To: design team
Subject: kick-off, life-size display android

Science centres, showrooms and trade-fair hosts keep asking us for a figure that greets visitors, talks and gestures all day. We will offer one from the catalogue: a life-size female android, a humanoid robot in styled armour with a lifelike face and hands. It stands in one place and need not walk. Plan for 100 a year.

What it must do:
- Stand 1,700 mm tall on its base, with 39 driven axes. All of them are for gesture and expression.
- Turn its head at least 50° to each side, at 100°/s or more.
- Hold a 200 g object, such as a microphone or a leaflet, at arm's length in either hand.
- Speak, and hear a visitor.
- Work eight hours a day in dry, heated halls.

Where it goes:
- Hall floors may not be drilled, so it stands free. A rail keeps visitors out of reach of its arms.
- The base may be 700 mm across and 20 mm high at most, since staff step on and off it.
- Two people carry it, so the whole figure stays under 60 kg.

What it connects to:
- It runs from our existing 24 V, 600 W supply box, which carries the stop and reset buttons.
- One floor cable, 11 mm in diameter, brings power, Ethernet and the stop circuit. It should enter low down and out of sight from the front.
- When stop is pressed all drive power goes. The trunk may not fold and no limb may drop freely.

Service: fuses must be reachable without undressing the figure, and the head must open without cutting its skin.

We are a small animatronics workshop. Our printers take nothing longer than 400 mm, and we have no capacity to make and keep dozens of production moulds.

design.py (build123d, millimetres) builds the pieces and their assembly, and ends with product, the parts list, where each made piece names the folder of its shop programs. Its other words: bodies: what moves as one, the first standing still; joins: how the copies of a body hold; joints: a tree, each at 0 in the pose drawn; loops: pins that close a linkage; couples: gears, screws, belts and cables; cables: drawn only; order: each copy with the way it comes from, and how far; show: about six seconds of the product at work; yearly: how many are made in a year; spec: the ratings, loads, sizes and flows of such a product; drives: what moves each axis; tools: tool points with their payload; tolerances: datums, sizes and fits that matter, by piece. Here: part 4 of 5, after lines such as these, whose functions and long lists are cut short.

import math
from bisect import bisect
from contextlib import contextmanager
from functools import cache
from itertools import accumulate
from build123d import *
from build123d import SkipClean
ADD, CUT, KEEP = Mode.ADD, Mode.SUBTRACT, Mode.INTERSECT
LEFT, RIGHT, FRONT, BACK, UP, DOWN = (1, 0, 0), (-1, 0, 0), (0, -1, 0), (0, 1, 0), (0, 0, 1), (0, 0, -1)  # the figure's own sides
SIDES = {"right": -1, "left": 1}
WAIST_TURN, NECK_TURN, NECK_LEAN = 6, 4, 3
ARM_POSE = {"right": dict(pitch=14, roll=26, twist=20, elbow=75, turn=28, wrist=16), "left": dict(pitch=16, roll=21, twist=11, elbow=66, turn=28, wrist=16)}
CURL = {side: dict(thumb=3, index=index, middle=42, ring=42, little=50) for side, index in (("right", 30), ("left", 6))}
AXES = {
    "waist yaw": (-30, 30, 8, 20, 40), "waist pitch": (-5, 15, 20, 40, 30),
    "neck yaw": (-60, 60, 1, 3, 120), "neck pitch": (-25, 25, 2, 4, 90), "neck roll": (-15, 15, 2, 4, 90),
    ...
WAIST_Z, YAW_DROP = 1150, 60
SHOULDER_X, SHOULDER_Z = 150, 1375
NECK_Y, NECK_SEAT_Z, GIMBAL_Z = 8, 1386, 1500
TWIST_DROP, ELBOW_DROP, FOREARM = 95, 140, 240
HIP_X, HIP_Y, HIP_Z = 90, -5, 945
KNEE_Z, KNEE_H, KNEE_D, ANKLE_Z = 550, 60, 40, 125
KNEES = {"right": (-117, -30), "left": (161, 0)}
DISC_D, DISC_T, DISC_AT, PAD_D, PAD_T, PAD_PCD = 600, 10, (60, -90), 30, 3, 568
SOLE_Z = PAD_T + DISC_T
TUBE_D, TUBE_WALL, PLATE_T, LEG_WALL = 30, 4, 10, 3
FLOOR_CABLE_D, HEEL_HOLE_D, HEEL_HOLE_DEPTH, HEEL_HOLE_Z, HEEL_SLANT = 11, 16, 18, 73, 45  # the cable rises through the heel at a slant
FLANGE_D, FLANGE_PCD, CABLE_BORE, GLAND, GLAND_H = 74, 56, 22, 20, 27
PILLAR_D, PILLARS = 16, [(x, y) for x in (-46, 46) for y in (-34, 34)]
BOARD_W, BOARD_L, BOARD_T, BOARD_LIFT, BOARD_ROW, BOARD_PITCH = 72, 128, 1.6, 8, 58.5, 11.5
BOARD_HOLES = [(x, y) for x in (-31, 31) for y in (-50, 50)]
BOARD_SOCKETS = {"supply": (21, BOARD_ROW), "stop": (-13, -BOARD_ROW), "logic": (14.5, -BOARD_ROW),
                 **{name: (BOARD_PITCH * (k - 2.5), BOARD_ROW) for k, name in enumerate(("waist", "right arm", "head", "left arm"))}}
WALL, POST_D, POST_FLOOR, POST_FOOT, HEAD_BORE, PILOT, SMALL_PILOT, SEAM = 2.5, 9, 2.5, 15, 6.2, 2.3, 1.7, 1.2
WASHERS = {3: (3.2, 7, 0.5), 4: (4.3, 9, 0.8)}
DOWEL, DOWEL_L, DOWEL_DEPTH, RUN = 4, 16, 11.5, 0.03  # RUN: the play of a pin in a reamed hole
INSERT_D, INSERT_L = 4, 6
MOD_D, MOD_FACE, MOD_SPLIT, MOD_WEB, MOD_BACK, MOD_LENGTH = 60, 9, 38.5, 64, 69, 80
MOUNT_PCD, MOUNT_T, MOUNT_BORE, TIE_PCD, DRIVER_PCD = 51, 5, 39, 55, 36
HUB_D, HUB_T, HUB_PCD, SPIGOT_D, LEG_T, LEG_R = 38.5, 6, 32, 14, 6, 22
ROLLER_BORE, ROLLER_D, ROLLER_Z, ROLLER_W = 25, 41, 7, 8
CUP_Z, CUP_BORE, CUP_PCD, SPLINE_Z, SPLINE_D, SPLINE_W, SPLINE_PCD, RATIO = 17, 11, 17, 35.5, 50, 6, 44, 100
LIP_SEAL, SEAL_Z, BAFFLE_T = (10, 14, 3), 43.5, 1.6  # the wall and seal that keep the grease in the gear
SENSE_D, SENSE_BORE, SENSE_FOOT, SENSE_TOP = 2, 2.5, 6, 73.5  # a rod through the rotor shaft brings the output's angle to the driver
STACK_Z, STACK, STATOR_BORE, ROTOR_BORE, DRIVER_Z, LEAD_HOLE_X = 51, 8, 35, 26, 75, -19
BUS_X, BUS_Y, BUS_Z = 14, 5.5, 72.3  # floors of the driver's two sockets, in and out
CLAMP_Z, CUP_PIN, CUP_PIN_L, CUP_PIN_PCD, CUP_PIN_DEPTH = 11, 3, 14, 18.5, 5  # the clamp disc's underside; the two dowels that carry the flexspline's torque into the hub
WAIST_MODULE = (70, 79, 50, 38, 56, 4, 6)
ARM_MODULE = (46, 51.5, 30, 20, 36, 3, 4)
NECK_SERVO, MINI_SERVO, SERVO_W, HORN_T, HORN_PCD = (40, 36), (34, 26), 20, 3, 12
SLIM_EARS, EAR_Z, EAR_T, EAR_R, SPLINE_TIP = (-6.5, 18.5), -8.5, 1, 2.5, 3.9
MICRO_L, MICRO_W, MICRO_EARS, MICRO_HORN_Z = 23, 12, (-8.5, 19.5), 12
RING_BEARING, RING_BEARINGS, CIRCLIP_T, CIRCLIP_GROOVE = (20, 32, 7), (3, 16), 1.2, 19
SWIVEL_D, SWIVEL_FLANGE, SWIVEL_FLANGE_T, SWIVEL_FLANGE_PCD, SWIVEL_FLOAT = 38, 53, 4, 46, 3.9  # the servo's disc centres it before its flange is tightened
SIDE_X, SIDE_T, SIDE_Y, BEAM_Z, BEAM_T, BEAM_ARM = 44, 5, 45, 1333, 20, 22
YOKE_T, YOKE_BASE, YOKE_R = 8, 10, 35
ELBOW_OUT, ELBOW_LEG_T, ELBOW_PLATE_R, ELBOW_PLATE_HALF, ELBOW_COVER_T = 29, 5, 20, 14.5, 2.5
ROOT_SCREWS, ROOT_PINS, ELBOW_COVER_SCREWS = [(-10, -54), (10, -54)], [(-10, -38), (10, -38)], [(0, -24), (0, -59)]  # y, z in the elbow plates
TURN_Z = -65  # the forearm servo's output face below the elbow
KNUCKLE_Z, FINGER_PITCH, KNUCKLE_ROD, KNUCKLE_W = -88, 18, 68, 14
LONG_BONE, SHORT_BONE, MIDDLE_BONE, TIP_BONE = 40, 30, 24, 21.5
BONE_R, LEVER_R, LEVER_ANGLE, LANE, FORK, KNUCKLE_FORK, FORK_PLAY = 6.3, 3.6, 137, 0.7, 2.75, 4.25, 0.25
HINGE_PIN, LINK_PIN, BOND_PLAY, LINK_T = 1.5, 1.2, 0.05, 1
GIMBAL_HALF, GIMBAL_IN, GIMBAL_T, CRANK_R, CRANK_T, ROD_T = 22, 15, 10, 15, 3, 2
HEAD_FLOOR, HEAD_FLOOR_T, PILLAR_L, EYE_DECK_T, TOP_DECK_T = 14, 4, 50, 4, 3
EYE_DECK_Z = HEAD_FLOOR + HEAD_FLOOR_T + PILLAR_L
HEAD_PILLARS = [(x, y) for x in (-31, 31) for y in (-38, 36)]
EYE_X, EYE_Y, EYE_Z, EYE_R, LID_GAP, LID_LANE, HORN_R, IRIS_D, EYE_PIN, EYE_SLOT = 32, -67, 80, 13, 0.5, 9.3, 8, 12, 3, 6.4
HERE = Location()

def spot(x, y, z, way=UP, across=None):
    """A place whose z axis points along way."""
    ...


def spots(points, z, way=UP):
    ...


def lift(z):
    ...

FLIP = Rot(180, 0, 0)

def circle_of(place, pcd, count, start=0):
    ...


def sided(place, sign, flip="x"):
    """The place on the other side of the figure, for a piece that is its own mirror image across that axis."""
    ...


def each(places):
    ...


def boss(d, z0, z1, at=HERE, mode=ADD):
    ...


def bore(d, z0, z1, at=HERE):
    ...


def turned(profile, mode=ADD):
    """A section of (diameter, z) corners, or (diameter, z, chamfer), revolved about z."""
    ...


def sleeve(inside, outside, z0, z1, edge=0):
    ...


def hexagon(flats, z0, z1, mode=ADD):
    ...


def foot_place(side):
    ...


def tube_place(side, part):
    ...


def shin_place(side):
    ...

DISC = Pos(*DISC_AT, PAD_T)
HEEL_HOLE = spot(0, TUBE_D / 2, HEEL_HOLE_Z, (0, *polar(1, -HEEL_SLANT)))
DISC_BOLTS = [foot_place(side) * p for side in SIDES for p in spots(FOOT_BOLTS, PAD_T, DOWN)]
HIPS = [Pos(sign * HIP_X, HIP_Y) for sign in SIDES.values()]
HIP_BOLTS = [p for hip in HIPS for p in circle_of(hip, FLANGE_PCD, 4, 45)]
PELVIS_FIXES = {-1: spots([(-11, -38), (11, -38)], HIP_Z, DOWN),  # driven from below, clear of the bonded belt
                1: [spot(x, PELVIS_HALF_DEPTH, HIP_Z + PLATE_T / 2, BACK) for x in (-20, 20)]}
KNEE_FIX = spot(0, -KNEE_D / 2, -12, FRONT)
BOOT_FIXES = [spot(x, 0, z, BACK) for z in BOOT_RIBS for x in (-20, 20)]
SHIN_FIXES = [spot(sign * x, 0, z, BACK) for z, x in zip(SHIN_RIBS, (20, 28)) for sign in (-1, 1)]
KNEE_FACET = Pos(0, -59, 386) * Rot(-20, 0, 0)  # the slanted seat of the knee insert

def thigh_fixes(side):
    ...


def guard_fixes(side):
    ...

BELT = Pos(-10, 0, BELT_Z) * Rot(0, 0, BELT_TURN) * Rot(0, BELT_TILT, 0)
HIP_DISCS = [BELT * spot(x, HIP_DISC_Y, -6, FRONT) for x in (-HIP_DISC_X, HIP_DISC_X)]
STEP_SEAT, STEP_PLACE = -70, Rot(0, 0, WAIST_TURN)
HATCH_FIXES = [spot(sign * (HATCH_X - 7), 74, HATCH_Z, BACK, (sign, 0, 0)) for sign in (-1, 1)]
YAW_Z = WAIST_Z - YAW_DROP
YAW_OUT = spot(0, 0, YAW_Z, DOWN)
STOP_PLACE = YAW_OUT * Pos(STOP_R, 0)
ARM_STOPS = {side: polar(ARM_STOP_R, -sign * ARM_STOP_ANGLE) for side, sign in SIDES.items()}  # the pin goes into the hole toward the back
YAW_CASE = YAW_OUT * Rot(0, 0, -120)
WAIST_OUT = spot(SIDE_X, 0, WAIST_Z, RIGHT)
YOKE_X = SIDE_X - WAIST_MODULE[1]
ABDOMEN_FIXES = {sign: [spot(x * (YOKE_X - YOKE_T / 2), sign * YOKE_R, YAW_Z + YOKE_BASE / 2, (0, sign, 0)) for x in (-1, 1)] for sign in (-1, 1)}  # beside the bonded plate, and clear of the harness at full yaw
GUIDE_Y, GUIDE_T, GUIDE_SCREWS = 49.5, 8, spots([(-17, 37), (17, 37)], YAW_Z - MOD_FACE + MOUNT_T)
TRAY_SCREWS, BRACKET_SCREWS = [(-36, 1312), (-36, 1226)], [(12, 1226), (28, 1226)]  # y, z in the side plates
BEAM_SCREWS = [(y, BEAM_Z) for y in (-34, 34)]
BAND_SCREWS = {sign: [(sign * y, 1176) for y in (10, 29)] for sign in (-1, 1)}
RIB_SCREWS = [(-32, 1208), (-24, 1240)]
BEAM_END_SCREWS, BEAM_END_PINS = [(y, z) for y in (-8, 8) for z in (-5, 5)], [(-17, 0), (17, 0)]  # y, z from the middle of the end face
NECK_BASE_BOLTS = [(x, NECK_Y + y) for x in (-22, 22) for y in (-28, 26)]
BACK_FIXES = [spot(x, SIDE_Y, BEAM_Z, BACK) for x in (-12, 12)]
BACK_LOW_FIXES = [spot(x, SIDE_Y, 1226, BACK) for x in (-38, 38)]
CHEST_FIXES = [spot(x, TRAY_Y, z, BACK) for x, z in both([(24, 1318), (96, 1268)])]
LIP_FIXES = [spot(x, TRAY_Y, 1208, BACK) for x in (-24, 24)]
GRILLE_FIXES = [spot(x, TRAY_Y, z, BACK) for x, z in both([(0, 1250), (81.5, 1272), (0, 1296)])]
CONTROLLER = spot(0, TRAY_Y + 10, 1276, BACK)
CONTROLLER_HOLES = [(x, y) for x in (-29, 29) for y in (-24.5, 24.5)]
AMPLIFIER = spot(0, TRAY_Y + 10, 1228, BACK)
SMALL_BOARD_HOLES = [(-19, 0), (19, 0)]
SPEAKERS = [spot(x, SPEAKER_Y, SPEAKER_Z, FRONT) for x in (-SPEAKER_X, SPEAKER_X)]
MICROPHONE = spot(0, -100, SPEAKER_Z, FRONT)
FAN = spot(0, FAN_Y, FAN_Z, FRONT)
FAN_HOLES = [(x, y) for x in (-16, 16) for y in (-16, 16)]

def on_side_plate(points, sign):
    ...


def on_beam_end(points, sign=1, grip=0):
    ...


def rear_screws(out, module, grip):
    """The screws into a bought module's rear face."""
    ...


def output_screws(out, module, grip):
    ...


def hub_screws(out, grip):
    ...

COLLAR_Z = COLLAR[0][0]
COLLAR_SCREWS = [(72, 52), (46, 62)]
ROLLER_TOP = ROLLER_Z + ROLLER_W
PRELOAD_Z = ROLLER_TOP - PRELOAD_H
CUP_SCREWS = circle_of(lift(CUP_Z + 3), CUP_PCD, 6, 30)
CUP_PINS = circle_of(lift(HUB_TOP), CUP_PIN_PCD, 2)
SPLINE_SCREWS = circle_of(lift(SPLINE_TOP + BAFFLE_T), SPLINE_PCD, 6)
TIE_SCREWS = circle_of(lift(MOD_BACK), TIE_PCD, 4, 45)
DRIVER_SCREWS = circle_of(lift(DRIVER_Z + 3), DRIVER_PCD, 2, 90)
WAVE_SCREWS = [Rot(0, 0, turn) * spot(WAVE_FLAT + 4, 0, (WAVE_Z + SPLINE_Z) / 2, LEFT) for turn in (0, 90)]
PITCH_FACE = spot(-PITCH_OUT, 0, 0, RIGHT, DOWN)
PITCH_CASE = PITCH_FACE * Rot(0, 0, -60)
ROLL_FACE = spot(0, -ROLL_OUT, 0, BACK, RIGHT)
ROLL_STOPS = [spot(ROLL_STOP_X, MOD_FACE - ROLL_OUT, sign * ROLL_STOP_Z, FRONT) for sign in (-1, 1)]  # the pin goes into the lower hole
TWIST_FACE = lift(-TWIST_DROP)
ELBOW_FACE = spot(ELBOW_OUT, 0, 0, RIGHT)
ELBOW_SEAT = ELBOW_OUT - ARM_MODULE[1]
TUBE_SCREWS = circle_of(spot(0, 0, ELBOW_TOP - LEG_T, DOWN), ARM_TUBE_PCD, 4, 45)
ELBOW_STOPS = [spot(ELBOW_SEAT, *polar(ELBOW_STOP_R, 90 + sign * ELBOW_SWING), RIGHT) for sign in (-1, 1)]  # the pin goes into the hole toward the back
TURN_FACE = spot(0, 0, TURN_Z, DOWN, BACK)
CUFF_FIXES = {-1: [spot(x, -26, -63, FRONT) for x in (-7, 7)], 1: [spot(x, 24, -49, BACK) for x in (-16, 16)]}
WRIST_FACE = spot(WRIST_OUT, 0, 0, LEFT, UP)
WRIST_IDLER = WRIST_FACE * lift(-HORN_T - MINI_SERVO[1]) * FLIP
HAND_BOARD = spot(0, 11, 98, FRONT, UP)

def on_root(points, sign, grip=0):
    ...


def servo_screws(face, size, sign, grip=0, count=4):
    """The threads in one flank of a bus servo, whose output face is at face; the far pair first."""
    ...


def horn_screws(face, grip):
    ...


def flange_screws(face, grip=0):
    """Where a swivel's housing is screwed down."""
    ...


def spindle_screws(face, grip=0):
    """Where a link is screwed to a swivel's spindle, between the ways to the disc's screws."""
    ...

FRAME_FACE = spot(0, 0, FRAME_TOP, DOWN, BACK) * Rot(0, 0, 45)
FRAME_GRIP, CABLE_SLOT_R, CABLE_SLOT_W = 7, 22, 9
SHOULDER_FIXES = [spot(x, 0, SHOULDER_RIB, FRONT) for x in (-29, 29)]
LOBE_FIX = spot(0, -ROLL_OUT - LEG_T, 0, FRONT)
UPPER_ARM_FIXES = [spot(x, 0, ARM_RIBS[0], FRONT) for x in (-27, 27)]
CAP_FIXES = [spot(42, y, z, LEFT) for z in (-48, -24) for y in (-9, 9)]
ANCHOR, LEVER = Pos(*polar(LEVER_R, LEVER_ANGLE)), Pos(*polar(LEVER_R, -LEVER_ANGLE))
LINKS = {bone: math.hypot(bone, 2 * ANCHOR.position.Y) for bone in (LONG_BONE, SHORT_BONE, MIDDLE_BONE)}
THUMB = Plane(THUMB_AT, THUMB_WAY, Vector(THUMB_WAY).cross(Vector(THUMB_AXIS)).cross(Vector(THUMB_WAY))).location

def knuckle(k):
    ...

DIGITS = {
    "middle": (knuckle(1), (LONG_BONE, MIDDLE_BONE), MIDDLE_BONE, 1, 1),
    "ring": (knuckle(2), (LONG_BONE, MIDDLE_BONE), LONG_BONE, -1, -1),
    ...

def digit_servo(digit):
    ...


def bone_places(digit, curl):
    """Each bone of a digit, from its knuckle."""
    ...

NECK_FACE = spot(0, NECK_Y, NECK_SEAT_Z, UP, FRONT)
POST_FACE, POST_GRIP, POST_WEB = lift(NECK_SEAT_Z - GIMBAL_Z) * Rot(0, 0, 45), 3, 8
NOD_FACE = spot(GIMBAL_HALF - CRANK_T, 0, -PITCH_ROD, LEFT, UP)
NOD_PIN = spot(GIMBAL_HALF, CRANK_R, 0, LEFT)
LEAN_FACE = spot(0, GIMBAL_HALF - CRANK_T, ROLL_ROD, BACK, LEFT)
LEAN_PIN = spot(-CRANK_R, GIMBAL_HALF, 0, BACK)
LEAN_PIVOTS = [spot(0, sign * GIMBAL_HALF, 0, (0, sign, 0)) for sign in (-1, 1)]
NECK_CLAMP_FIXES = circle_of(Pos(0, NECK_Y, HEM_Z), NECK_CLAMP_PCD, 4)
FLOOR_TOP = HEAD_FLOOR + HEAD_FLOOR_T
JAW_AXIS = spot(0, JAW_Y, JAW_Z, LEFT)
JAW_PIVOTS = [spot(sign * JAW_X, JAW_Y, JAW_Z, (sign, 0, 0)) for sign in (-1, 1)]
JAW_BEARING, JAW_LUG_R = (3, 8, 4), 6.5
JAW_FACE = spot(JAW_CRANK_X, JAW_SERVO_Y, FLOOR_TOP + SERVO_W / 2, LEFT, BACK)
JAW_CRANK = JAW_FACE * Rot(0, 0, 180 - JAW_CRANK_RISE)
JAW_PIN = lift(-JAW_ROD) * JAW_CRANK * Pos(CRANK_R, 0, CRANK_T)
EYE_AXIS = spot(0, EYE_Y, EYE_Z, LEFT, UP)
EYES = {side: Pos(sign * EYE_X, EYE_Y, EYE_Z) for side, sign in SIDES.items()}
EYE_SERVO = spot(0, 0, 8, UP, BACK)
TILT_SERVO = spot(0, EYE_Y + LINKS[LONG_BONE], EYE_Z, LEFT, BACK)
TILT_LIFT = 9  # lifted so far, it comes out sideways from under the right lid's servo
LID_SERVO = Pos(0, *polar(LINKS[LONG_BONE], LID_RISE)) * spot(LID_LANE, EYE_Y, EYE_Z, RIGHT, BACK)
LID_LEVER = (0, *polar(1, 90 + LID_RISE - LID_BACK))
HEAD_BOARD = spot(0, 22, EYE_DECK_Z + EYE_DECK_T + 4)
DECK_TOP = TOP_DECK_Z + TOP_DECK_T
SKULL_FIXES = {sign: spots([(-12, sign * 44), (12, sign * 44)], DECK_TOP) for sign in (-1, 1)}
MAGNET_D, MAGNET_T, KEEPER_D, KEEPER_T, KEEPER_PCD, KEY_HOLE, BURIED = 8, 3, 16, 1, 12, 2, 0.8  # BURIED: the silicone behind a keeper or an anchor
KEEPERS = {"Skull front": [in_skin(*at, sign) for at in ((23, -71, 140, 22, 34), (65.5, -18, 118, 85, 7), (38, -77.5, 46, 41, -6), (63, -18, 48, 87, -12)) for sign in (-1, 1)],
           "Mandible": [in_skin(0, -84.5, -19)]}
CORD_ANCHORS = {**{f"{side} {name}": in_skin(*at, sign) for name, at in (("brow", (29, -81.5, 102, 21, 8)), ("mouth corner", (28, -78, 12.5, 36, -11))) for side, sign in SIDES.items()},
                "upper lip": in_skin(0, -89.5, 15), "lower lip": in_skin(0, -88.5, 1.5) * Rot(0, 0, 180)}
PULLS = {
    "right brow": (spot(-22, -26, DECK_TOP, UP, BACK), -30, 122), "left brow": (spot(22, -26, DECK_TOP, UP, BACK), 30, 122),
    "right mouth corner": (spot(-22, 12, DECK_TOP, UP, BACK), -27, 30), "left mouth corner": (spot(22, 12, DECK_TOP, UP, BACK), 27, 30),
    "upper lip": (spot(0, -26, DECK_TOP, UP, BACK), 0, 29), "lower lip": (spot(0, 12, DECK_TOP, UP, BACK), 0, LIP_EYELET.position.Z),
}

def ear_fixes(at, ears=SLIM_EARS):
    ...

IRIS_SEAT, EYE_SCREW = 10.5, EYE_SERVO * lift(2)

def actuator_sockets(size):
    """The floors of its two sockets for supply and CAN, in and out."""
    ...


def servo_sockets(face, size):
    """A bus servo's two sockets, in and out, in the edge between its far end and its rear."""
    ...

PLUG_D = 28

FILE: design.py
RIVET_GRIP = 2.6


def make_horn_rivet():
    with BuildPart() as rivet:
        turned([(0, -RIVET_GRIP - 0.7), (2.1, -RIVET_GRIP - 0.7, 0.5), (2.1, -RIVET_GRIP), (LINK_PIN, -RIVET_GRIP), (LINK_PIN, 0), (2.1, 0), (2.1, 0.7, 0.5), (0, 0.7)])
    return rivet.part


def standoff(length, stud):
    with BuildPart() as pillar:
        hexagon(5.5, 0, length)
        bore(3, length - 7, length)
        boss(3, -stud, 0) if stud else bore(3, 0, 7)
    return pillar.part


def brass_insert(length):
    with BuildPart() as insert:
        sleeve(3, INSERT_D, -length, 0)
    return insert.part


def make_skin_magnet():
    with BuildPart() as magnet:
        sleeve(0, MAGNET_D, 0, MAGNET_T, 0.15)
    return magnet.part


def make_shaft_circlip():
    inner, width, lug_h, gap = CIRCLIP_GROOVE / 2, 2.6, 4, 3.6  # DIN 471
    across = (gap + lug_h) / 2
    with BuildPart() as ring:
        with BuildSketch():
            with Locations((0, 0.2 * width)):
                Circle(inner + 0.8 * width)
            with Locations((-across, -0.6 * inner), (across, -0.6 * inner)):
                Rectangle(lug_h, inner + lug_h, align=(Align.CENTER, Align.MAX))
            Circle(inner + lug_h, mode=KEEP)
            Circle(inner, mode=CUT)
            Rectangle(gap, 2 * inner, align=(Align.CENTER, Align.MAX), mode=CUT)
            with Locations((-across, -inner - 1.4), (across, -inner - 1.4)):
                Circle(1, mode=CUT)
        extrude(amount=CIRCLIP_T)
    return ring.part


def make_cable_gland():
    with BuildPart() as gland:
        turned([(0, -9), (GLAND, -9, 0.8), (GLAND, 0), (19, 0), (19, 7), (26, 7), (26, GLAND_H, 3), (0, GLAND_H)])
        hexagon(25, 0, 5)
        bore(FLOOR_CABLE_D, -9, GLAND_H)
    return gland.part


def make_heel_bush():
    with BuildPart() as bush:
        turned([(FLOOR_CABLE_D + 2, -14), (HEEL_HOLE_D + 0.6, -14, 0.5), (HEEL_HOLE_D + 0.6, 10), (20, 10), (20, 11.5), (FLOOR_CABLE_D + 2, 11.5, 1)])
    return bush.part


def washer(size):
    inside, outside, thickness = WASHERS[size]
    with BuildPart() as ring:
        sleeve(inside, outside, 0, thickness)
    return ring.part


def make_rubber_pad():
    with BuildPart() as foot:
        turned([(0, -PAD_T), (PAD_D - 4.8, -PAD_T), (PAD_D, 0), (0, 0)])
    return foot.part


# ---------------------------------------------------------------- assembly: each copy's place, body and step

PLACES, BODIES = {}, {"stand": []}
JOINS, JOINTS, LOOPS, COUPLES, DRIVES, TOOLS, CABLES = [], [], [], [], [], [], []
STEPS = [[]]


def numbers(vector):
    return [round(v, 5) for v in vector]


def point(place, *at):
    return numbers((place * Pos(*at)).position)


def way_in(place, way=UP):
    return numbers((place * Pos(*way)).position - place.position)


def put(piece, places, on, way=None, travel=60):
    """Adds copies to a body, in one step; they come from way, or down their own z."""
    names = []
    for place in each(places):
        PLACES.setdefault(piece, []).append(place)
        names.append(f"{piece}-{len(PLACES[piece])}")
    BODIES.setdefault(on, []).extend(names)
    STEPS[-1].append({"put": list(names), "from": list(way or way_in(each(places)[0])), "travel": travel})
    return names if isinstance(places, list) else names[0]


def by_way_of(*moves):
    """The last step's way, from its place outward."""
    STEPS[-1][-1] = {"put": STEPS[-1][-1]["put"], "path": [list(move) for move in moves]}


def unit(fixed, moving, way=None, travel=60):
    """The two parts of a bought unit, each as piece, place and body, in one step."""
    names = put(*fixed, way, travel), put(*moving)
    STEPS[-1][-2]["put"] += STEPS[-1][-1]["put"]
    STEPS[-1].pop()
    return names


def screws(piece, frame, places, on, seat=0, travel=40):
    """Screws that point the same way go in in one step. Those that go into metal get medium thread lock."""
    ways = {}
    for place in each(places):
        ways.setdefault(tuple(round(v, 2) for v in way_in(place)), []).append(frame * place * lift(seat))
    for alike in ways.values():
        put(piece, alike, on, travel=travel)


def cover(piece, frame, on, way, fixes=(), screw="Tapping screw 2.9x9.5", travel=160):
    name = put(piece, frame, on, way_in(frame, way), travel)
    screws(screw, frame, list(fixes), on, POST_FLOOR)
    return name


@contextmanager
def group(name, way, travel=100):
    """What is built aside, and then put in as one."""
    STEPS.append([])
    yield
    steps = STEPS.pop()
    STEPS[-1] += [{"group": name, "steps": steps}, {"put": ["@" + name], "from": list(way), "travel": travel}]


def join(a, b, how):
    JOINS.append([a, b, how])


def bearing(name, place, seat, shaft, way=UP):
    """A rolling bearing; seat and shaft are the bodies of its outer and inner ring."""
    return unit((f"{name} outer ring", place, seat), (f"{name} inner ring", place, shaft), way_in(place, way), 30)


def hinge(name, on, moves, place, **more):
    JOINTS.append({"name": name, "type": "hinge", "on": on, "moves": moves, "at": point(place), "axis": way_in(place), **more})


def axis(name, kind, on, moves, place, posed, by, **more):
    """A driven joint, whose range is counted from the pose."""
    low, high, rated, peak, speed = AXES[kind]
    hinge(name, on, moves, place, range=[low - posed, high - posed], **more)
    DRIVES.append({"joint": name, "by": list(by), "rated": rated, "peak": peak, "speed": speed, "brake": kind == "waist pitch"})


def link(piece, name, a, b, on, to, way):
    """A link from a pin of one body to a pin of another."""
    place = Plane(a.position, b.position - a.position, way_in(a)).location
    hinge(f"{name} eye", on, name, a)
    LOOPS.append({"between": [name, to], "at": point(b), "axis": way_in(a)})
    return put(piece, place, name, way_in(place, way), 60)


def joint_module(name, case, out, on, moves):
    """Builds a joint module, and gives its stator and rotor."""
    rotor, front = f"{name} rotor", way_in(case, DOWN)
    housing = put("Gear housing", case, on)
    outer, inner = bearing("Crossed roller bearing", case * lift(ROLLER_Z), on, moves, DOWN)
    hub = put("Output hub", out, moves, front)
    put("Wave washer", out * lift(PRELOAD_Z), moves)  # it preloads both rotor bearings against the motor housing's shoulder
    rod = put("Sensor rod", out, moves)
    for pin in put("Dowel pin 3x14", [out * p * lift(-CUP_PIN_DEPTH) for p in CUP_PINS], moves):
        join(pin, hub, "press")
    put("Clamp disc", out, moves, travel=80)
    cup = put("Flexspline", out, moves, travel=80)
    screws("Cap screw M3x14", out, CUP_SCREWS, moves)
    put("Circular spline", case, on)
    with group(f"{name} shaft", way_in(case), 80):
        shaft = put("Rotor shaft", case, rotor)
        tail = bearing("Rotor bearing", case * lift(MOD_WEB), on, rotor)  # pressed by its inner ring, with the shaft's flange on the anvil
        magnets = put("Motor rotor", case, rotor)
        with group(f"{name} grease wall", front, 60):
            join(put("Grease wall", case, on), put("Lip seal", case * lift(SEAL_Z), on), "press")
        wave = put("Wave generator", case, rotor, front)
        screws("Set screw M3x4", case, WAVE_SCREWS, rotor)
        nose = bearing("Rotor bearing", case * lift(ROLLER_TOP), moves, rotor, DOWN)  # pressed by its inner ring, with the back of the rotor's seat on a hollow anvil
    screws("Cap screw M3x14", case, SPLINE_SCREWS, on)  # with flange sealant on both faces of the spline
    with group(f"{name} motor", way_in(case), 60):
        shell = put("Motor housing", case, on)
        stator = put("Motor stator", case, on, front)
    screws("Cap screw M2.5x35", case, TIE_SCREWS, on)
    ring, magnet = put("Motor encoder ring", case * lift(MOD_BACK + 0.5), rotor), put("Output encoder magnet", out * lift(SENSE_TOP - 2), moves)
    put("Joint driver", case, on)
    put("Driver cap", case, on)
    screws("Cap screw M2x12", case, DRIVER_SCREWS, on)
    JOINS.extend([a, b, "press"] for a, b in ((outer, housing), (inner, hub), (nose[1], shaft), (tail[1], shaft)))
    JOINS.extend([a, b, "glue"] for a, b in ((magnets, shaft), (stator, shell), (ring, shaft), (rod, hub), (magnet, rod)))
    hinge(rotor, on, rotor, case)
    COUPLES.append({"follows": rotor, "drive": name, "ratio": -RATIO, "between": [wave, cup], "unit": True})
    return stator, magnets


def servo(kind, case, out, on, moves, way):
    return unit((f"{kind} servo", case, on), (f"{kind} servo disc", out, moves), way)


def inserts(places, host, on):
    """Knurled inserts, set hot."""
    for insert in put("Long brass insert", places, on, travel=20):
        join(insert, host, "press")


def swivel(name, case, out, on, moves):
    """Builds a swivel, sets it on its servo's disc, and tightens its flange where it then lies."""
    low, high = (case * lift(z) for z in RING_BEARINGS)
    with group(f"{name} swivel", way_in(case), 60):
        housing = put("Swivel housing", case, on)
        with group(f"{name} spindle", way_in(case), 60):  # pressed in by the outer ring, with a sleeve round the spindle's head
            spindle = put("Swivel spindle", out, moves)
            upper = bearing("Ring bearing", high, on, moves, DOWN)  # pressed by its inner ring, with the spindle's head on the anvil
        lower = bearing("Ring bearing", low, on, moves, DOWN)  # pressed by both rings at once, with housing and spindle both on the anvil
        join(put("Shaft circlip", out * lift(RING_BEARINGS[0] - CIRCLIP_T), moves, way_in(case, DOWN), 20), spindle, "snap")
    for outer, inner in (upper, lower):
        JOINS.extend([[outer, housing, "press"], [inner, spindle, "press"]])
    screws("Cap screw M2x8", out, horn_screws(HERE, 4), moves)
    screws("Cap screw M3x10", case, flange_screws(HERE, SWIVEL_FLANGE_T), on)


def screws_on_washers(size, length, frame, places, on, *path):
    for piece, seat in ((f"Washer M{size}", 0), (f"Cap screw M{size}x{length}", WASHERS[size][2])):
        screws(piece, frame, places, on, seat)
        if path:
            by_way_of(*path)


def build_stand():
    disc = put("Base disc", DISC, "stand")
    for foot in put("Rubber pad", circle_of(DISC, PAD_PCD, 12), "stand", DOWN):
        join(foot, disc, "glue")
    for (side, _), hip in zip(SIDES.items(), HIPS):
        with group(f"{side} leg", UP):  # TIG welded in a jig
            chain = [put(piece, place, "stand", UP) for piece, place in (
                ("Foot plate", foot_place(side) * lift(SOLE_Z)), ("Foot post", foot_place(side)), (f"{side.title()} shin tube", tube_place(side, "shin")),
                ("Knee block", Pos(*KNEES[side], KNEE_Z)), (f"{side.title()} thigh tube", tube_place(side, "thigh")), ("Hip flange", hip * lift(HIP_Z - PLATE_T)))]
        JOINS.extend([a, b, "weld"] for a, b in zip(chain, chain[1:]))
    screws("Countersunk screw M8x20", HERE, DISC_BOLTS, "stand")
    top = lift(HIP_Z + PLATE_T)
    put("Pelvis plate", lift(HIP_Z), "stand")
    screws("Cap screw M8x20", top, HIP_BOLTS, "stand")
    put("Cable gland", top * HIPS[1], "stand")
    join(put("Heel bush", foot_place("left") * HEEL_HOLE, "stand"), "Foot post-2", "press")
    put("Board standoff", [top * p for p in spots(BOARD_HOLES, 0)], "stand")
    put("Power board", top * lift(BOARD_LIFT), "stand")
    screws("Button screw M3x8", top, spots(BOARD_HOLES, BOARD_LIFT + BOARD_T), "stand")
    put("Waist pillar", [top * p for p in spots(PILLARS, 0)], "stand")
    screws("Button screw M5x20", HERE, spots(PILLARS, HIP_Z, DOWN), "stand")
    put("Supply plug", PLUG, "stand", UP)


CHEST = Rot(0, 0, WAIST_TURN)
PLUG = spot(110, 330, PLUG_D / 2, RIGHT)


def build_waist():
    with group("waist yaw drive", UP):
        by = joint_module("waist yaw", YAW_CASE, CHEST * YAW_OUT, "stand", "waist")
        put("Waist deck", YAW_OUT, "stand", UP)
        screws("Cap screw M3x10", YAW_OUT, MOUNT_SCREWS, "stand")
        put("Harness guide", HERE, "stand", BACK)
        screws("Tapping screw 2.9x13", HERE, GUIDE_SCREWS, "stand")
    screws("Button screw M5x16", HERE, spots(PILLARS, YAW_Z - MOD_FACE + MOUNT_T), "stand")
    axis("waist yaw", "waist yaw", "stand", "waist", lift(YAW_Z), WAIST_TURN, by)
    yoke = put("Waist yoke", CHEST, "waist")
    screws("Cap screw M4x16", CHEST, hub_screws(YAW_OUT, YOKE_BASE), "waist")
    join(put("Dowel pin 8x18", CHEST * STOP_PLACE * lift(-YOKE_BASE), "waist", UP, 120), yoke, "press")
    pin = put("Dowel pin 8x14", CHEST * spot(YOKE_X, 0, WAIST_Z, RIGHT), "waist")
    by = unit(("Waist actuator", CHEST * WAIST_OUT, "waist"), ("Waist actuator output", CHEST * WAIST_OUT, "chest"), UP, 90)
    screws("Countersunk screw M4x16", CHEST, rear_screws(WAIST_OUT, WAIST_MODULE, YOKE_T), "waist")
    axis("waist pitch", "waist pitch", "waist", "chest", CHEST * spot(0, 0, WAIST_Z, LEFT), 0, by)
    cover("Drive side plate", CHEST, "chest", LEFT)
    screws("Cap screw M4x12", CHEST, output_screws(WAIST_OUT, WAIST_MODULE, SIDE_T), "chest")
    with group("idler side", way_in(CHEST, RIGHT)):
        plate = put("Idler side plate", CHEST * Pos(-2 * SIDE_X - SIDE_T, 0), "chest")
        outer, inner = bearing("Idler bearing", CHEST * spot(-SIDE_X, 0, WAIST_Z, RIGHT), "chest", "waist")
    JOINS.extend([[pin, yoke, "press"], [outer, plate, "press"], [inner, pin, "press"]])
    put("Shoulder beam", CHEST, "chest")
    tray = cover("Chest tray", CHEST, "chest", FRONT)
    put("Cover bracket", [CHEST * p for p in BACK_LOW_FIXES], "chest")
    for sign in (-1, 1):
        screws("Button screw M5x16", CHEST, on_side_plate(BEAM_SCREWS, sign), "chest")
        screws("Tapping screw 2.9x13", CHEST, on_side_plate(TRAY_SCREWS + BRACKET_SCREWS, sign), "chest")
    for part in [*put("Speaker", [CHEST * p for p in SPEAKERS], "chest"), put("Microphone", CHEST * MICROPHONE, "chest")]:
        join(part, tray, "glue")


MOUNT_SCREWS = circle_of(lift(MOD_FACE - MOUNT_T) * FLIP, MOUNT_PCD, 6, 30)


def arm_frames(side):
    """The frames of shoulder, upper arm, its lower half, elbow, forearm and hand, as if on the left."""
    pose = ARM_POSE[side]
    root = Pos(SHOULDER_X, 0, SHOULDER_Z)
    shoulder = root * Rot(-pose["pitch"], 0, 0)
    upper = shoulder * Rot(0, -pose["roll"], 0)
    lower = upper * TWIST_FACE * Rot(0, 0, pose["twist"])
    elbow = lower * lift(-ELBOW_DROP)
    forearm = elbow * Rot(-pose["elbow"], 0, 0)
    return root, shoulder, upper, lower, elbow, forearm, forearm * lift(-FOREARM) * Rot(0, 0, pose["turn"] - 90)


def on_side(side, place, flip="x"):
    return CHEST * sided(place, SIDES[side], flip)

def build_digit(side, digit, hand, palm):
    at, lengths, push, _, way = DIGITS[digit]
    name, curl, palm_body = f"{side} {digit}", CURL[side][digit], f"{side} hand"
    root = on_side(side, hand * at, "z")
    frames = [root] + [root * p for p in bone_places(digit, curl)]
    bodies = [palm_body] + [f"{name} bone {k + 1}" for k in range(len(lengths) + 1)]
    kinds = {LONG_BONE: ("Long finger bone", "Long link"), SHORT_BONE: ("Short finger bone", "Medium link"), MIDDLE_BONE: ("Middle finger bone", "Short link")}
    skin = f"{side.title()} hand skin-1"
    crank = root * Pos(-LINKS[push], 0) * Rot(0, 0, curl) * LEVER
    case = on_side(side, hand * digit_servo(digit), "y")
    horn = Plane(case.position, crank.position - case.position, way_in(case)).location
    with group(name, way_in(root, BACK), 70):
        bone = put("Fingertip bone", frames[-1], bodies[-1])
        for k in range(len(lengths), 0, -1):  # from the tip inward: link, its lever pin, the bone before, and the pins through that bone's fork
            fork, end = frames[k - 1] * Pos(lengths[k - 2] if k > 1 else 0, 0), frames[k] * Pos(lengths[k - 1], 0)
            link(kinds[lengths[k - 1]][1], f"{name} coupler {k}", fork * ANCHOR, frames[k + 1] * LEVER, bodies[k - 1], bodies[k + 1], RIGHT)
            join(put("Dowel pin 1.2x5", frames[k + 1] * LEVER * lift(-2.5), bodies[k + 1]), bone, "press")
            bone = put(kinds[lengths[k - 1]][0], frames[k], bodies[k], STEPS[-1][-2]["from"])
            join(put("Dowel pin 1.5x10", end * lift(-5), bodies[k]), bone, "press")
            if k < len(lengths):
                join(put("Dowel pin 1.2x8", end * ANCHOR * lift(-4), bodies[k]), bone, "press")
            hinge(f"{name} joint {k + 1}", bodies[k], bodies[k + 1], end, flexes=skin)
        link(kinds[push][1], f"{name} push link", crank, frames[1] * LEVER, f"{name} horn", bodies[1], RIGHT)
        join(put("Dowel pin 1.2x5", frames[1] * LEVER * lift(-2.5), bodies[1]), bone, "press")
        by = unit(("Finger servo", case, palm_body), ("Finger servo horn", horn, f"{name} horn"), way_in(case, DOWN))
        join(put("Horn rivet", horn * Pos(LEVER_R, 0, LANE), f"{name} horn"), by[1], "press")  # peened in the horn over a feeler gauge, so that the link stays free
    join(by[0], palm, "glue")  # hot melt, in a pocket that takes the torque
    hinge(f"{name} servo", palm_body, f"{name} horn", root * Pos(-LINKS[push], 0))
    axis(f"{name} curl", "curl", palm_body, bodies[1], root, curl, by, flexes=skin)


def build_hand(side, hand):
    body_name, here = f"{side} hand", on_side(side, hand)
    palm = put(f"{side.title()} palm", here, body_name)
    join(cover("Knuckle block", here, body_name, BACK), palm, "glue")
    for digit in DIGITS:
        build_digit(side, digit, hand, palm)
    rods, thumb = on_side(side, hand * knuckle(1.5), "z"), on_side(side, hand * THUMB, "z")
    for piece, place in (("Knuckle rod", rods), ("Anchor rod", rods * ANCHOR)):
        join(put(piece, place, body_name, way_in(here, (-SIDES[side], 0, 0)), 80), palm, "press")
    for piece, place in (("Dowel pin 1.5x14", thumb * lift(-KNUCKLE_W / 2)), ("Dowel pin 1.2x12", thumb * ANCHOR * lift(-6))):
        join(put(piece, place, body_name, way_in(thumb, (0, 0, -SIDES[side]))), palm, "press")
    TOOLS.append({"on": palm, "at": point(here, 0, -4, -60), "payload_kg": 0.2})


def build_arm(side):
    sign, pose, title = SIDES[side], ARM_POSE[side], side.title()
    root, shoulder, upper, lower, elbow, forearm, hand = arm_frames(side)
    b0, b1, b2, b3, b4, b5 = (f"{side} {name}" for name in ("shoulder", "upper arm", "lower arm", "cuff", "forearm", "hand"))
    at = lambda place, flip="y": on_side(side, place, flip)
    toward = lambda frame, way: way_in(at(frame, "x"), (sign * way[0], *way[1:]))
    fasten = lambda piece, frame, places, on, seat=0: screws(piece, HERE, [at(frame * p) for p in each(places)], on, seat)

    for pin in put("Dowel pin 4x16", [at(p * lift(-DOWEL_L)) for p in on_beam_end(BEAM_END_PINS, grip=MOUNT_T)], "chest"):
        join(pin, "Shoulder beam-1", "press")
    with group(f"{side} shoulder pitch drive", toward(root, LEFT)):
        by = joint_module(f"{side} shoulder pitch", at(root * PITCH_CASE), at(shoulder * PITCH_FACE), "chest", b0)
        plate = put("Shoulder plate", at(root * PITCH_FACE), "chest", toward(root, LEFT))
        join(put("Dowel pin 8x14", at(root * PITCH_FACE) * spot(*ARM_STOPS[side], MOD_FACE, DOWN), "chest"), plate, "press")
        fasten("Cap screw M3x10", root * PITCH_FACE, MOUNT_SCREWS, "chest")
    fasten("Button screw M5x16", HERE, on_beam_end(BEAM_END_SCREWS, grip=MOUNT_T), "chest")
    axis(f"{side} shoulder pitch", "shoulder pitch", "chest", b0, at(root * PITCH_FACE, "z"), pose["pitch"], by)
    bracket = put("Shoulder bracket", at(shoulder, "z"), b0, toward(root, LEFT))
    join(put("Dowel pin 8x14", at(shoulder * ROLL_STOPS[0]), b0), bracket, "press")
    fasten("Cap screw M4x12", shoulder, hub_screws(PITCH_FACE, LEG_T), b0)
    with group(f"{side} shoulder roll drive", toward(shoulder, BACK)):
        by = joint_module(f"{side} shoulder roll", at(shoulder * ROLL_FACE), at(upper * ROLL_FACE), b0, b1)
    fasten("Cap screw M3x10", shoulder * ROLL_FACE, MOUNT_SCREWS, b0)
    axis(f"{side} shoulder roll", "shoulder roll", b0, b1, at(shoulder * ROLL_FACE * FLIP, "z"), pose["roll"], by)

    with group(f"{side} twist drive", toward(upper, FRONT)):
        put("Arm bracket", at(upper, "x"), b1)
        twist = unit(("Arm actuator", at(upper * TWIST_FACE * Rot(0, 0, 180)), b1), ("Arm actuator output", at(lower), b2), toward(upper, DOWN))
        fasten("Cap screw M3x12", upper, rear_screws(TWIST_FACE, ARM_MODULE, LEG_T), b1)
    fasten("Countersunk screw M4x12", upper, hub_screws(ROLL_FACE, LEG_T), b1)
    axis(f"{side} arm twist", "arm twist", b1, b2, at(lower, "z"), pose["twist"], twist)
    tube = put("Arm tube", at(lower), b2, toward(lower, DOWN))
    fasten("Cap screw M3x12", lower, output_screws(HERE, ARM_MODULE, LEG_T), b2)
    bracket = put("Elbow bracket", at(elbow), b2, toward(lower, DOWN))
    fasten("Cap screw M3x12", elbow, TUBE_SCREWS, b2)
    pin = put("Dowel pin 8x12", at(elbow * spot(ELBOW_SEAT, 0, 0, RIGHT)), b2, travel=20)
    join(put("Dowel pin 5x12", at(elbow * ELBOW_STOPS[0]), b2, travel=20), bracket, "press")
    by = unit(("Arm actuator", at(elbow * ELBOW_FACE), b2), ("Arm actuator output", at(forearm * ELBOW_FACE), b3), toward(elbow, LEFT))
    fasten("Countersunk screw M3x12", elbow, rear_screws(ELBOW_FACE, ARM_MODULE, ELBOW_LEG_T), b2)
    axis(f"{side} elbow", "elbow", b2, b3, at(elbow * spot(0, 0, 0, RIGHT), "z"), pose["elbow"], by)
    drive_plate = put("Elbow drive plate", at(forearm), b3, toward(elbow, LEFT))
    fasten("Countersunk screw M3x12", forearm, output_screws(ELBOW_FACE, ARM_MODULE, SIDE_T), b3)
    with group(f"{side} elbow idler", toward(elbow, RIGHT), 20):
        plate = put("Elbow idler plate", at(forearm), b3)
        outer, inner = bearing("Idler bearing", at(forearm * spot(-ELBOW_OUT, 0, 0, RIGHT)), b3, b2)
    JOINS.extend([[pin, bracket, "press"], [outer, plate, "press"], [inner, pin, "press"]])

    with group(f"{side} forearm drive", toward(forearm, DOWN)):
        seat = put("Forearm root", at(forearm, "x"), b3)
        for places in (on_root(ROOT_SCREWS, 1), on_root(ROOT_SCREWS, -1), flange_screws(TURN_FACE)):
            inserts([at(forearm * p) for p in places], seat, b3)
        by = servo("Mini", at(forearm * TURN_FACE), at(hand * FRAME_FACE), b3, b4, toward(forearm, BACK))
        screws("Cap screw M2x8", at(forearm, "x"), servo_screws(TURN_FACE, MINI_SERVO, -1, 4), b3)
        swivel(f"{side} forearm", at(forearm * TURN_FACE), at(hand * FRAME_FACE), b3, b4)
    for x, plate in ((1, drive_plate), (-1, plate)):
        for pin in put("Dowel pin 4x16", [at(forearm * p) for p in on_root(ROOT_PINS, x, SIDE_T - DOWEL_L)], b3, travel=20):
            join(pin, plate, "press")
        fasten("Countersunk screw M3x10", forearm, on_root(ROOT_SCREWS, x, SIDE_T), b3)
        put("Elbow cover", at(forearm * Rot(0, 0, 90 - 90 * x)), b3, toward(forearm, (x, 0, 0)), 20)
        fasten("Cap screw M2x6", forearm, on_root(ELBOW_COVER_SCREWS, x, SIDE_T + 1), b3)
    axis(f"{side} forearm twist", "forearm twist", b3, b4, at(forearm * lift(TURN_Z), "z"), pose["turn"], by)
    frame = put(f"{title} forearm frame", at(hand, "x"), b4, toward(hand, DOWN))
    screws_on_washers(3, 12, at(hand * FRAME_FACE), spindle_screws(HERE, FRAME_GRIP), b4, toward(hand, (0, 0, -45)), toward(hand, (0, -60, 0)))  # through the window
    put("Servo board", at(hand * HAND_BOARD), b4)
    fasten("Tapping screw 2.2x6.5", hand * HAND_BOARD, spots(SMALL_BOARD_HOLES, BOARD_T), b4)
    bent = hand * Rot(pose["wrist"], 0, 0)
    by = servo("Mini", at(hand * WRIST_FACE), at(bent * WRIST_FACE), b4, b5, toward(hand, DOWN))
    fasten("Cap screw M2x6", hand, servo_screws(WRIST_FACE, MINI_SERVO, -1, 2, count=2), b4)
    with group(f"{side} hand", toward(bent, DOWN)):
        build_hand(side, bent)
    fasten("Cap screw M2x6", bent, horn_screws(WRIST_FACE, 3), b5)
    fasten("Short shoulder screw", hand, WRIST_IDLER, b4)
    skin = put(f"{title} hand skin", at(hand, "x"), b5, toward(hand, DOWN), 330)
    join(skin, frame, "press")  # stretched over the frame's lip
    axis(f"{side} wrist", "wrist", b4, b5, at(hand * WRIST_FACE, "z"), pose["wrist"], by, flexes=skin)

    for piece, y in (("Cuff front", -1), ("Cuff back", 1)):
        cover(piece, at(forearm, "x"), b3, (0, y, 0), CUFF_FIXES[y], travel=40)
    join(cover("Upper arm back", at(lower, "x"), b2, BACK), tube, "clamp")
    join(cover("Upper arm front", at(lower, "x"), b2, FRONT, UPPER_ARM_FIXES, travel=40), tube, "clamp")
    join(cover(f"{title} shoulder back", at(upper, "x"), b1, BACK), twist[0], "clamp")
    join(cover(f"{title} shoulder front", at(upper, "x"), b1, FRONT, SHOULDER_FIXES, travel=70), twist[0], "clamp")
    fasten("Button screw M3x8", upper, LOBE_FIX, b1, POST_FLOOR)


POST = CHEST * Pos(0, NECK_Y, GIMBAL_Z) * Rot(0, 0, NECK_TURN)
SKULL = POST * Rot(0, NECK_LEAN, 0)


def crank_and_rod(name, rod, crank, pin, on, to, way=RIGHT):
    """A servo's crank, and its push rod to a pin of another body."""
    off = lift(ROD_T / 2 + 0.25)
    put("Servo crank", crank, f"{name} crank", travel=6)
    screws("Cap screw M2x6", crank, horn_screws(HERE, CRANK_T), f"{name} crank")
    hinge(f"{name} servo", on, f"{name} crank", crank)
    link(rod, f"{name} rod", crank * Pos(CRANK_R, 0, CRANK_T) * off, pin * off, f"{name} crank", to, way)
    screws("Crank pin", crank, Pos(CRANK_R, 0, CRANK_T), f"{name} crank")
    screws("Short shoulder screw", HERE, pin, to)


def eye_drive(name, case, lever, moves, lever_of):
    """A slim servo whose horn and link work a lever on the eyes' axis."""
    crank = case.position + (lever.position - (SKULL * Pos((SKULL.inverse() * case).position.X, EYE_Y, EYE_Z)).position)
    horn = Plane(case.position, crank - case.position, way_in(case)).location
    link("Long link", f"{name} link", horn * Pos(HORN_R, 0), lever, f"{name} horn", moves, RIGHT)
    join(put("Dowel pin 1.2x5", lever * lift(-2.5), moves, way_in(case), 8), lever_of, "glue")
    by = unit(("Eye lever servo", case, "head"), ("Eye lever servo horn", horn, f"{name} horn"), way_in(case, DOWN))
    join(put("Horn rivet", horn * Pos(HORN_R, 0, LANE), f"{name} horn"), by[1], "press")  # peened in the horn over a feeler gauge, so that the link stays free
    hinge(f"{name} servo", "head", f"{name} horn", case)
    return by


def build_eyes():
    frame, centre, up = put("Eye frame", SKULL, "head"), SKULL * Pos(0, EYE_Y, EYE_Z), way_in(SKULL)
    with group("eye cradle", up):
        cradle = put("Eye cradle", centre, "eye cradle")
        by = eye_drive("eye pitch", SKULL * TILT_SERVO, centre * spot(0, 0, HORN_R, LEFT), "eye cradle", cradle)
    by_way_of(*(way_in(SKULL, move) for move in ((0, 0, TILT_LIFT), (5, 0, 0), (0, 0, 60))))
    screws("Tapping screw 2.2x6.5", SKULL, ear_fixes(TILT_SERVO), "head", EAR_T)
    axis("eye pitch", "eye pitch", "head", "eye cradle", SKULL * EYE_AXIS, 0, by)
    for side, sign in SIDES.items():
        name, tip = f"{side} eyelid", Vector(LID_LEVER) * HORN_R
        with group(name, up):
            lid = put(f"{side.title()} eyelid", SKULL * EYES[side], name)
            join(cover("Lash strip", SKULL * EYES[side], name, DOWN), lid, "glue")
            by = eye_drive(name, SKULL * sided(LID_SERVO, sign, "y"), centre * spot(sign * LID_LANE, tip.Y, tip.Z, LEFT), name, lid)
        screws("Tapping screw 2.2x6.5", SKULL, ear_fixes(sided(LID_SERVO, sign, "y")), "head", EAR_T)
        axis(name, "eyelid", "head", name, SKULL * EYE_AXIS * lift(sign * LID_LANE), 0, by)
    join(put("Dowel pin 3x30", SKULL * EYE_AXIS * lift(-15), "head"), frame, "press")
    for side, eye in EYES.items():
        place = SKULL * eye * EYE_SERVO
        with group(f"{side} eye", way_in(SKULL, DOWN)):
            by = unit(("Eye servo", place, "eye cradle"), ("Eye servo spline", place, f"{side} eye"))
            eyeball = put("Eyeball", SKULL * eye, f"{side} eye")
            by_way_of(way_in(SKULL, (0, 0, 2.6)), way_in(SKULL, (0, -40, 0)))
            screws("Cap screw M2x6", SKULL * eye, EYE_SCREW, f"{side} eye")
            join(cover("Iris lens", SKULL * eye, f"{side} eye", FRONT), eyeball, "glue")
        screws("Tapping screw 2.2x6.5", HERE, ear_fixes(place, SLIM_EARS[1:]), "eye cradle", EAR_T)
        axis(f"{side} eye yaw", "eye yaw", "eye cradle", f"{side} eye", place, 0, by)
    put("Servo board", SKULL * HEAD_BOARD, "head")
    screws("Tapping screw 2.2x6.5", SKULL * HEAD_BOARD, spots(SMALL_BOARD_HOLES, BOARD_T), "head")


def magnets(host, on):
    for place in KEEPERS.get(host.rpartition("-")[0], ()):
        join(put("Skin magnet", SKULL * place * lift(-MAGNET_T), on, travel=20), host, "glue")


def fit_skull(end, fixes, way):
    with group(f"skull {end}", way_in(SKULL, way), 180):
        magnets(put(f"Skull {end}", SKULL, "head"), "head")
    screws("Button screw M3x8", SKULL, fixes, "head", POST_FLOOR)


def build_head():
    up = way_in(SKULL)
    with group("neck drive", UP):
        base = put("Neck base", CHEST, "chest")
        inserts(flange_screws(CHEST * NECK_FACE), base, "chest")
        by = servo("Neck", CHEST * NECK_FACE, POST * POST_FACE, "chest", "neck", way_in(CHEST, FRONT))
        screws("Cap screw M2x8", CHEST, servo_screws(NECK_FACE, NECK_SERVO, 1, 4), "chest")
        swivel("neck", CHEST * NECK_FACE, POST * POST_FACE, "chest", "neck")
    screws_on_washers(4, 16, CHEST, spots(NECK_BASE_BOLTS, BEAM_Z + BEAM_T / 2 + LEG_T), "chest")
    axis("neck yaw", "neck yaw", "chest", "neck", POST * POST_FACE, NECK_TURN, by)
    put("Neck clamp", CHEST, "chest")
    put("Neck post", POST, "neck")
    screws_on_washers(3, 8, POST, spindle_screws(POST_FACE, POST_GRIP), "neck", (0, 0, 20), way_in(POST, (50, 0, 0)))  # through the frame
    nod = POST * NOD_FACE * Rot(0, 0, -90)
    by = servo("Neck", POST * NOD_FACE, nod, "neck", "neck pitch crank", way_in(POST, LEFT))
    screws("Cap screw M2x8", POST, servo_screws(NOD_FACE, NECK_SERVO, 1, 4), "neck")
    gimbal = put("Neck gimbal", POST, "gimbal")
    join(put("Dowel pin 5x40", POST * spot(-20, 0, 0, LEFT), "gimbal"), gimbal, "press")
    crank_and_rod("neck pitch", "Pitch rod", nod, POST * NOD_PIN, "neck", "gimbal", UP)
    skin = put("Neck skin", CHEST, "chest", travel=150)
    join(skin, base, "press")  # stretched over its seat, with its hem tucked under the clamp
    screws("Tapping screw 2.9x9.5", CHEST, NECK_CLAMP_FIXES, "chest", POST_FLOOR)
    axis("neck pitch", "neck pitch", "neck", "gimbal", POST * spot(0, 0, 0, LEFT), 0, by)

    lean = SKULL * LEAN_FACE * Rot(0, 0, 180 - NECK_LEAN)
    with group("head base", up):
        floor = put("Head base", SKULL, "head")
        roll = servo("Neck", SKULL * LEAN_FACE, lean, "head", "neck roll crank", up)
        by = servo("Mini", SKULL * JAW_FACE, SKULL * JAW_CRANK, "head", "jaw crank", up)
        screws("Cap screw M2x8", SKULL, servo_screws(LEAN_FACE, NECK_SERVO, 1, HEAD_FLOOR_T) + servo_screws(JAW_FACE, MINI_SERVO, -1, HEAD_FLOOR_T), "head")
        join(cover("Upper teeth", SKULL, "head", DOWN), floor, "glue")
        for p in JAW_PIVOTS:
            join(put("Brass insert", SKULL * p, "head"), floor, "press")
    screws("Long shoulder screw", POST, LEAN_PIVOTS, "gimbal")
    crank_and_rod("neck roll", "Roll rod", lean, POST * LEAN_PIN, "head", "gimbal")
    with group("jaw", way_in(SKULL, FRONT)):
        jaw = put("Mandible", SKULL, "jaw")
        JOINS.extend([[cover("Lower teeth", SKULL, "jaw", UP), jaw, "glue"], [put("Brass insert", SKULL * JAW_PIN, "jaw"), jaw, "press"]])  # the knurled insert is set hot
        magnets(jaw, "jaw")
        for p in JAW_PIVOTS:
            join(bearing("Jaw bearing", SKULL * p, "jaw", "head", DOWN)[0], jaw, "glue")
    screws("Cap screw M3x8", SKULL, JAW_PIVOTS, "head", JAW_BEARING[2])
    crank_and_rod("jaw", "Mouth rod", SKULL * JAW_CRANK, SKULL * JAW_PIN, "head", "jaw")
    axis("neck roll", "neck roll", "gimbal", "head", POST * spot(0, 0, 0, BACK), NECK_LEAN, roll)
    axis("jaw", "jaw", "head", "jaw", SKULL * JAW_AXIS, 0, by, flexes="Face skin-1")
    put("Lower head pillar", [SKULL * p for p in spots(HEAD_PILLARS, FLOOR_TOP)], "head")
    screws("Button screw M3x8", SKULL, spots(HEAD_PILLARS, HEAD_FLOOR, DOWN), "head")
    with group("eyes", up):
        build_eyes()
    put("Upper head pillar", [SKULL * p for p in spots(HEAD_PILLARS, EYE_DECK_Z + EYE_DECK_T)], "head")
    put("Top deck", SKULL, "head")
    screws("Button screw M3x8", SKULL, spots(HEAD_PILLARS, DECK_TOP), "head")
    for name, (place, x, z) in PULLS.items():
        horn = SKULL * place * Rot(0, 0, -90)
        by = unit(("Skin servo", SKULL * place, "head"), ("Skin servo horn", horn, f"{name} horn"))
        screws("Cap screw M2x6", SKULL * place, [Pos(ear, 0, 2.5) for ear in MICRO_EARS], "head")
        axis(name, "skin pull", "head", f"{name} horn", horn * lift(MICRO_HORN_Z - 3), 0, by)
    fit_skull("front", SKULL_FIXES[-1], FRONT)
    with group("face", way_in(SKULL, FRONT), 200):
        keepers = [put("Skin keeper", SKULL * place, "jaw" if host == "Mandible" else "head") for host in ("Mandible", "Skull front") for place in KEEPERS[host]]
        anchors = [put("Cord anchor", SKULL * place, "jaw" if name == "lower lip" else "head") for name, place in CORD_ANCHORS.items()]
        face = cover("Face skin", SKULL, "head", FRONT)
    JOINS.extend([face, insert, "overmould"] for insert in keepers + anchors)
    JOINS.extend([keeper, f"Skin magnet-{k}", "magnet"] for k, keeper in enumerate(keepers, 1))
    join(face, skin, "glue")  # silicone adhesive makes one hood of them, which is peeled down to open the head
    fit_skull("back", SKULL_FIXES[1], UP)  # once the cords are tied off


def build_armour():
    front = cover("Pelvis front", HERE, "stand", FRONT)
    screws("Button screw M3x8", HERE, PELVIS_FIXES[-1], "stand", POST_FLOOR, 100)
    cover("Pelvis back", HERE, "stand", BACK, PELVIS_FIXES[1], "Button screw M3x8")
    cover("Fuse hatch", HERE, "stand", BACK, HATCH_FIXES)
    belt = cover("Belt", BELT, "stand", FRONT)
    join(cover("Belt buckle", BELT, "stand", FRONT), belt, "glue")
    for trim in (belt, cover("Belly plate", BELT, "stand", FRONT), cover("Lower abdomen plate", STEP_PLACE, "stand", FRONT), *put("Hip disc", HIP_DISCS, "stand")):
        join(trim, front, "glue")
    for side, sign in SIDES.items():
        put(f"{side.title()} thigh liner", HERE, "stand")
        by_way_of((0, 0, -150), (-sign * 50, 0, 0), (0, -250, 0))
    for n, side in enumerate(SIDES, 1):
        title, shin_at = side.title(), shin_place(side)
        join(cover("Boot front", foot_place(side), "stand", FRONT), f"Foot post-{n}", "clamp")
        join(cover("Boot heel", foot_place(side), "stand", BACK, BOOT_FIXES), f"Foot post-{n}", "clamp")
        cover("Knee cover", Pos(*KNEES[side], KNEE_Z), "stand", FRONT, [KNEE_FIX], "Button screw M3x8")
        for end, way in (("front", FRONT), ("back", BACK)):
            with group(f"{side} shin {end}", way_in(shin_at, way)):
                join(put(f"{title} shin {end}", shin_at, "stand"), cover(f"{title} ankle {end}", shin_at, "stand", DOWN), "glue")
        screws("Tapping screw 2.9x9.5", shin_at, SHIN_FIXES, "stand", POST_FLOOR)
        join(cover("Knee insert", shin_at * KNEE_FACET, "stand", FRONT), f"{title} shin front-1", "glue")
        join(f"{title} thigh liner-1", cover(f"{title} thigh front", HERE, "stand", FRONT), "glue")
        cover(f"{title} thigh back", HERE, "stand", BACK, thigh_fixes(side))
        JOINS.extend([f"{title} {part} {end}-1", f"{title} {part} tube-1", "clamp"] for part in ("shin", "thigh") for end in ("front", "back"))
        cover(f"{title} hip guard", HERE, "stand", (SIDES[side], 0, 0), guard_fixes(side))
    for sign, end in ((-1, "front"), (1, "back")):
        cover(f"Abdomen {end}", CHEST, "waist", (0, sign, 0), ABDOMEN_FIXES[sign], "Button screw M3x8")
        cover(f"Waist band {end}", CHEST, "chest", (0, sign, 0), on_side_plate(BAND_SCREWS[sign], -1) + on_side_plate(BAND_SCREWS[sign], 1), "Button screw M3x8")
    join(cover("Upper abdomen plate", CHEST, "waist", FRONT), "Abdomen front-1", "glue")
    for side, sign in SIDES.items():
        cover(f"{side.title()} rib cover", CHEST, "chest", (sign, 0, 0), on_side_plate(RIB_SCREWS, sign), "Button screw M3x8")


def close_chest():
    for piece, fixes in (("Chest grille", GRILLE_FIXES), ("Chest lip", LIP_FIXES), ("Chest shell", CHEST_FIXES)):
        cover(piece, CHEST, "chest", FRONT, fixes)
    for piece, place, holes in (("Controller", CONTROLLER, CONTROLLER_HOLES), ("Amplifier", AMPLIFIER, SMALL_BOARD_HOLES)):
        put(piece, CHEST * place, "chest", travel=100)
        screws("Tapping screw 2.2x6.5", CHEST * place, spots(holes, BOARD_T), "chest")
    with group("back", way_in(CHEST, BACK), 140):
        put("Back cover", CHEST, "chest")
        put("Fan", CHEST * FAN, "chest")
        screws("Tapping screw 2.9x16", CHEST * FAN, spots(FAN_HOLES, 10), "chest")
    screws("Button screw M3x8", CHEST, BACK_FIXES, "chest", POST_FLOOR)
    screws("Tapping screw 2.9x9.5", CHEST, BACK_LOW_FIXES, "chest", POST_FLOOR)
    for side, sign in SIDES.items():
        put(f"{side.title()} collar", CHEST, "chest")
        by_way_of((0, 0, 14), way_in(CHEST, (sign * 200, 0, 0)))
        screws("Tapping screw 2.9x9.5", CHEST, spots([(sign * x, y) for x, y in COLLAR_SCREWS], COLLAR_Z), "chest", POST_FLOOR)
        cover("Shoulder cap", on_side(side, arm_frames(side)[2], "y"), f"{side} upper arm", LEFT, CAP_FIXES)


build_stand()
build_waist()
build_armour()
build_head()
build_arm("right")
build_arm("left")
close_chest()
join(cover("Wig", SKULL, "head", UP, travel=250), "Skull back-1", "glue")  # wig tape, which peels off


# ---------------------------------------------------------------- cables


def on(body_name, frame, *points):
    return [(body_name, (frame * Pos(*p)).position) for p in points]


def cable(d, *runs, finish="black rubber"):
    """A cable that runs smoothly through points of one body after another."""
    names, points = zip(*sum(runs, []))
    legs = [b - a for a, b in zip(points, points[1:])]
    ways = [(a / a.length**2 + b / b.length**2).normalized() for a, b in zip(legs, legs[1:])]
    first, last = (leg * (2 * way.dot(leg) / leg.length**2) - way for leg, way in ((legs[0], ways[0]), (legs[-1], ways[-1])))
    CABLES.append({"d": d, "finish": finish, "through": [[name, numbers(p), numbers(way)] for name, p, way in zip(names, points, [first, *ways, last])]})


def twin(*runs):
    """A black and a red wire side by side."""
    for shift, finish in ((-0.55, "black plastic"), (0.55, "red plastic")):
        cable(1, [(name, p + Vector(shift, 0, 0)) for name, p in sum(runs, [])], finish=finish)


def outlet(name):
    return on("stand", Pos(*BOARD_SOCKETS[name], HIP_Z + PLATE_T + BOARD_LIFT + BOARD_T), (0, 0, 0), (0, 0, 10), (0, 0, 20))


def to_driver(body_name, case, y):
    return on(body_name, case * Pos(BUS_X, y, BUS_Z), (8, 0, 0), (4, 0, 0), (0, 0, 0))


def to_actuator(body_name, face, size, socket):
    return on(body_name, face * actuator_sockets(size)[socket], (0, 0, 4), (0, 0, 0))


def to_servo(body_name, face, size, socket, y=0):
    return on(body_name, servo_sockets(face, size)[socket], (-1, y, 0))


def phase_leads(body_name, case):
    cable(2.5, on(body_name, case * Pos(LEAD_HOLE_X, 0), (-0.5, 0, STACK_Z + STACK + 4), (0, 0, MOD_BACK), (0, 0, DRIVER_Z)))

def through_waist(lane, row):
    """One of the harness's three lanes and two rows, through its guide and behind the waist's drives."""
    shift = Pos(4.5 * lane, 2.2 * row)
    return on("stand", shift, (0, GUIDE_Y, 1055), (0, GUIDE_Y, 1077), (0, GUIDE_Y, 1095)) + on("waist", CHEST * shift, (0, 44, 1148)) + on("chest", CHEST * shift, (0, 42, 1195))
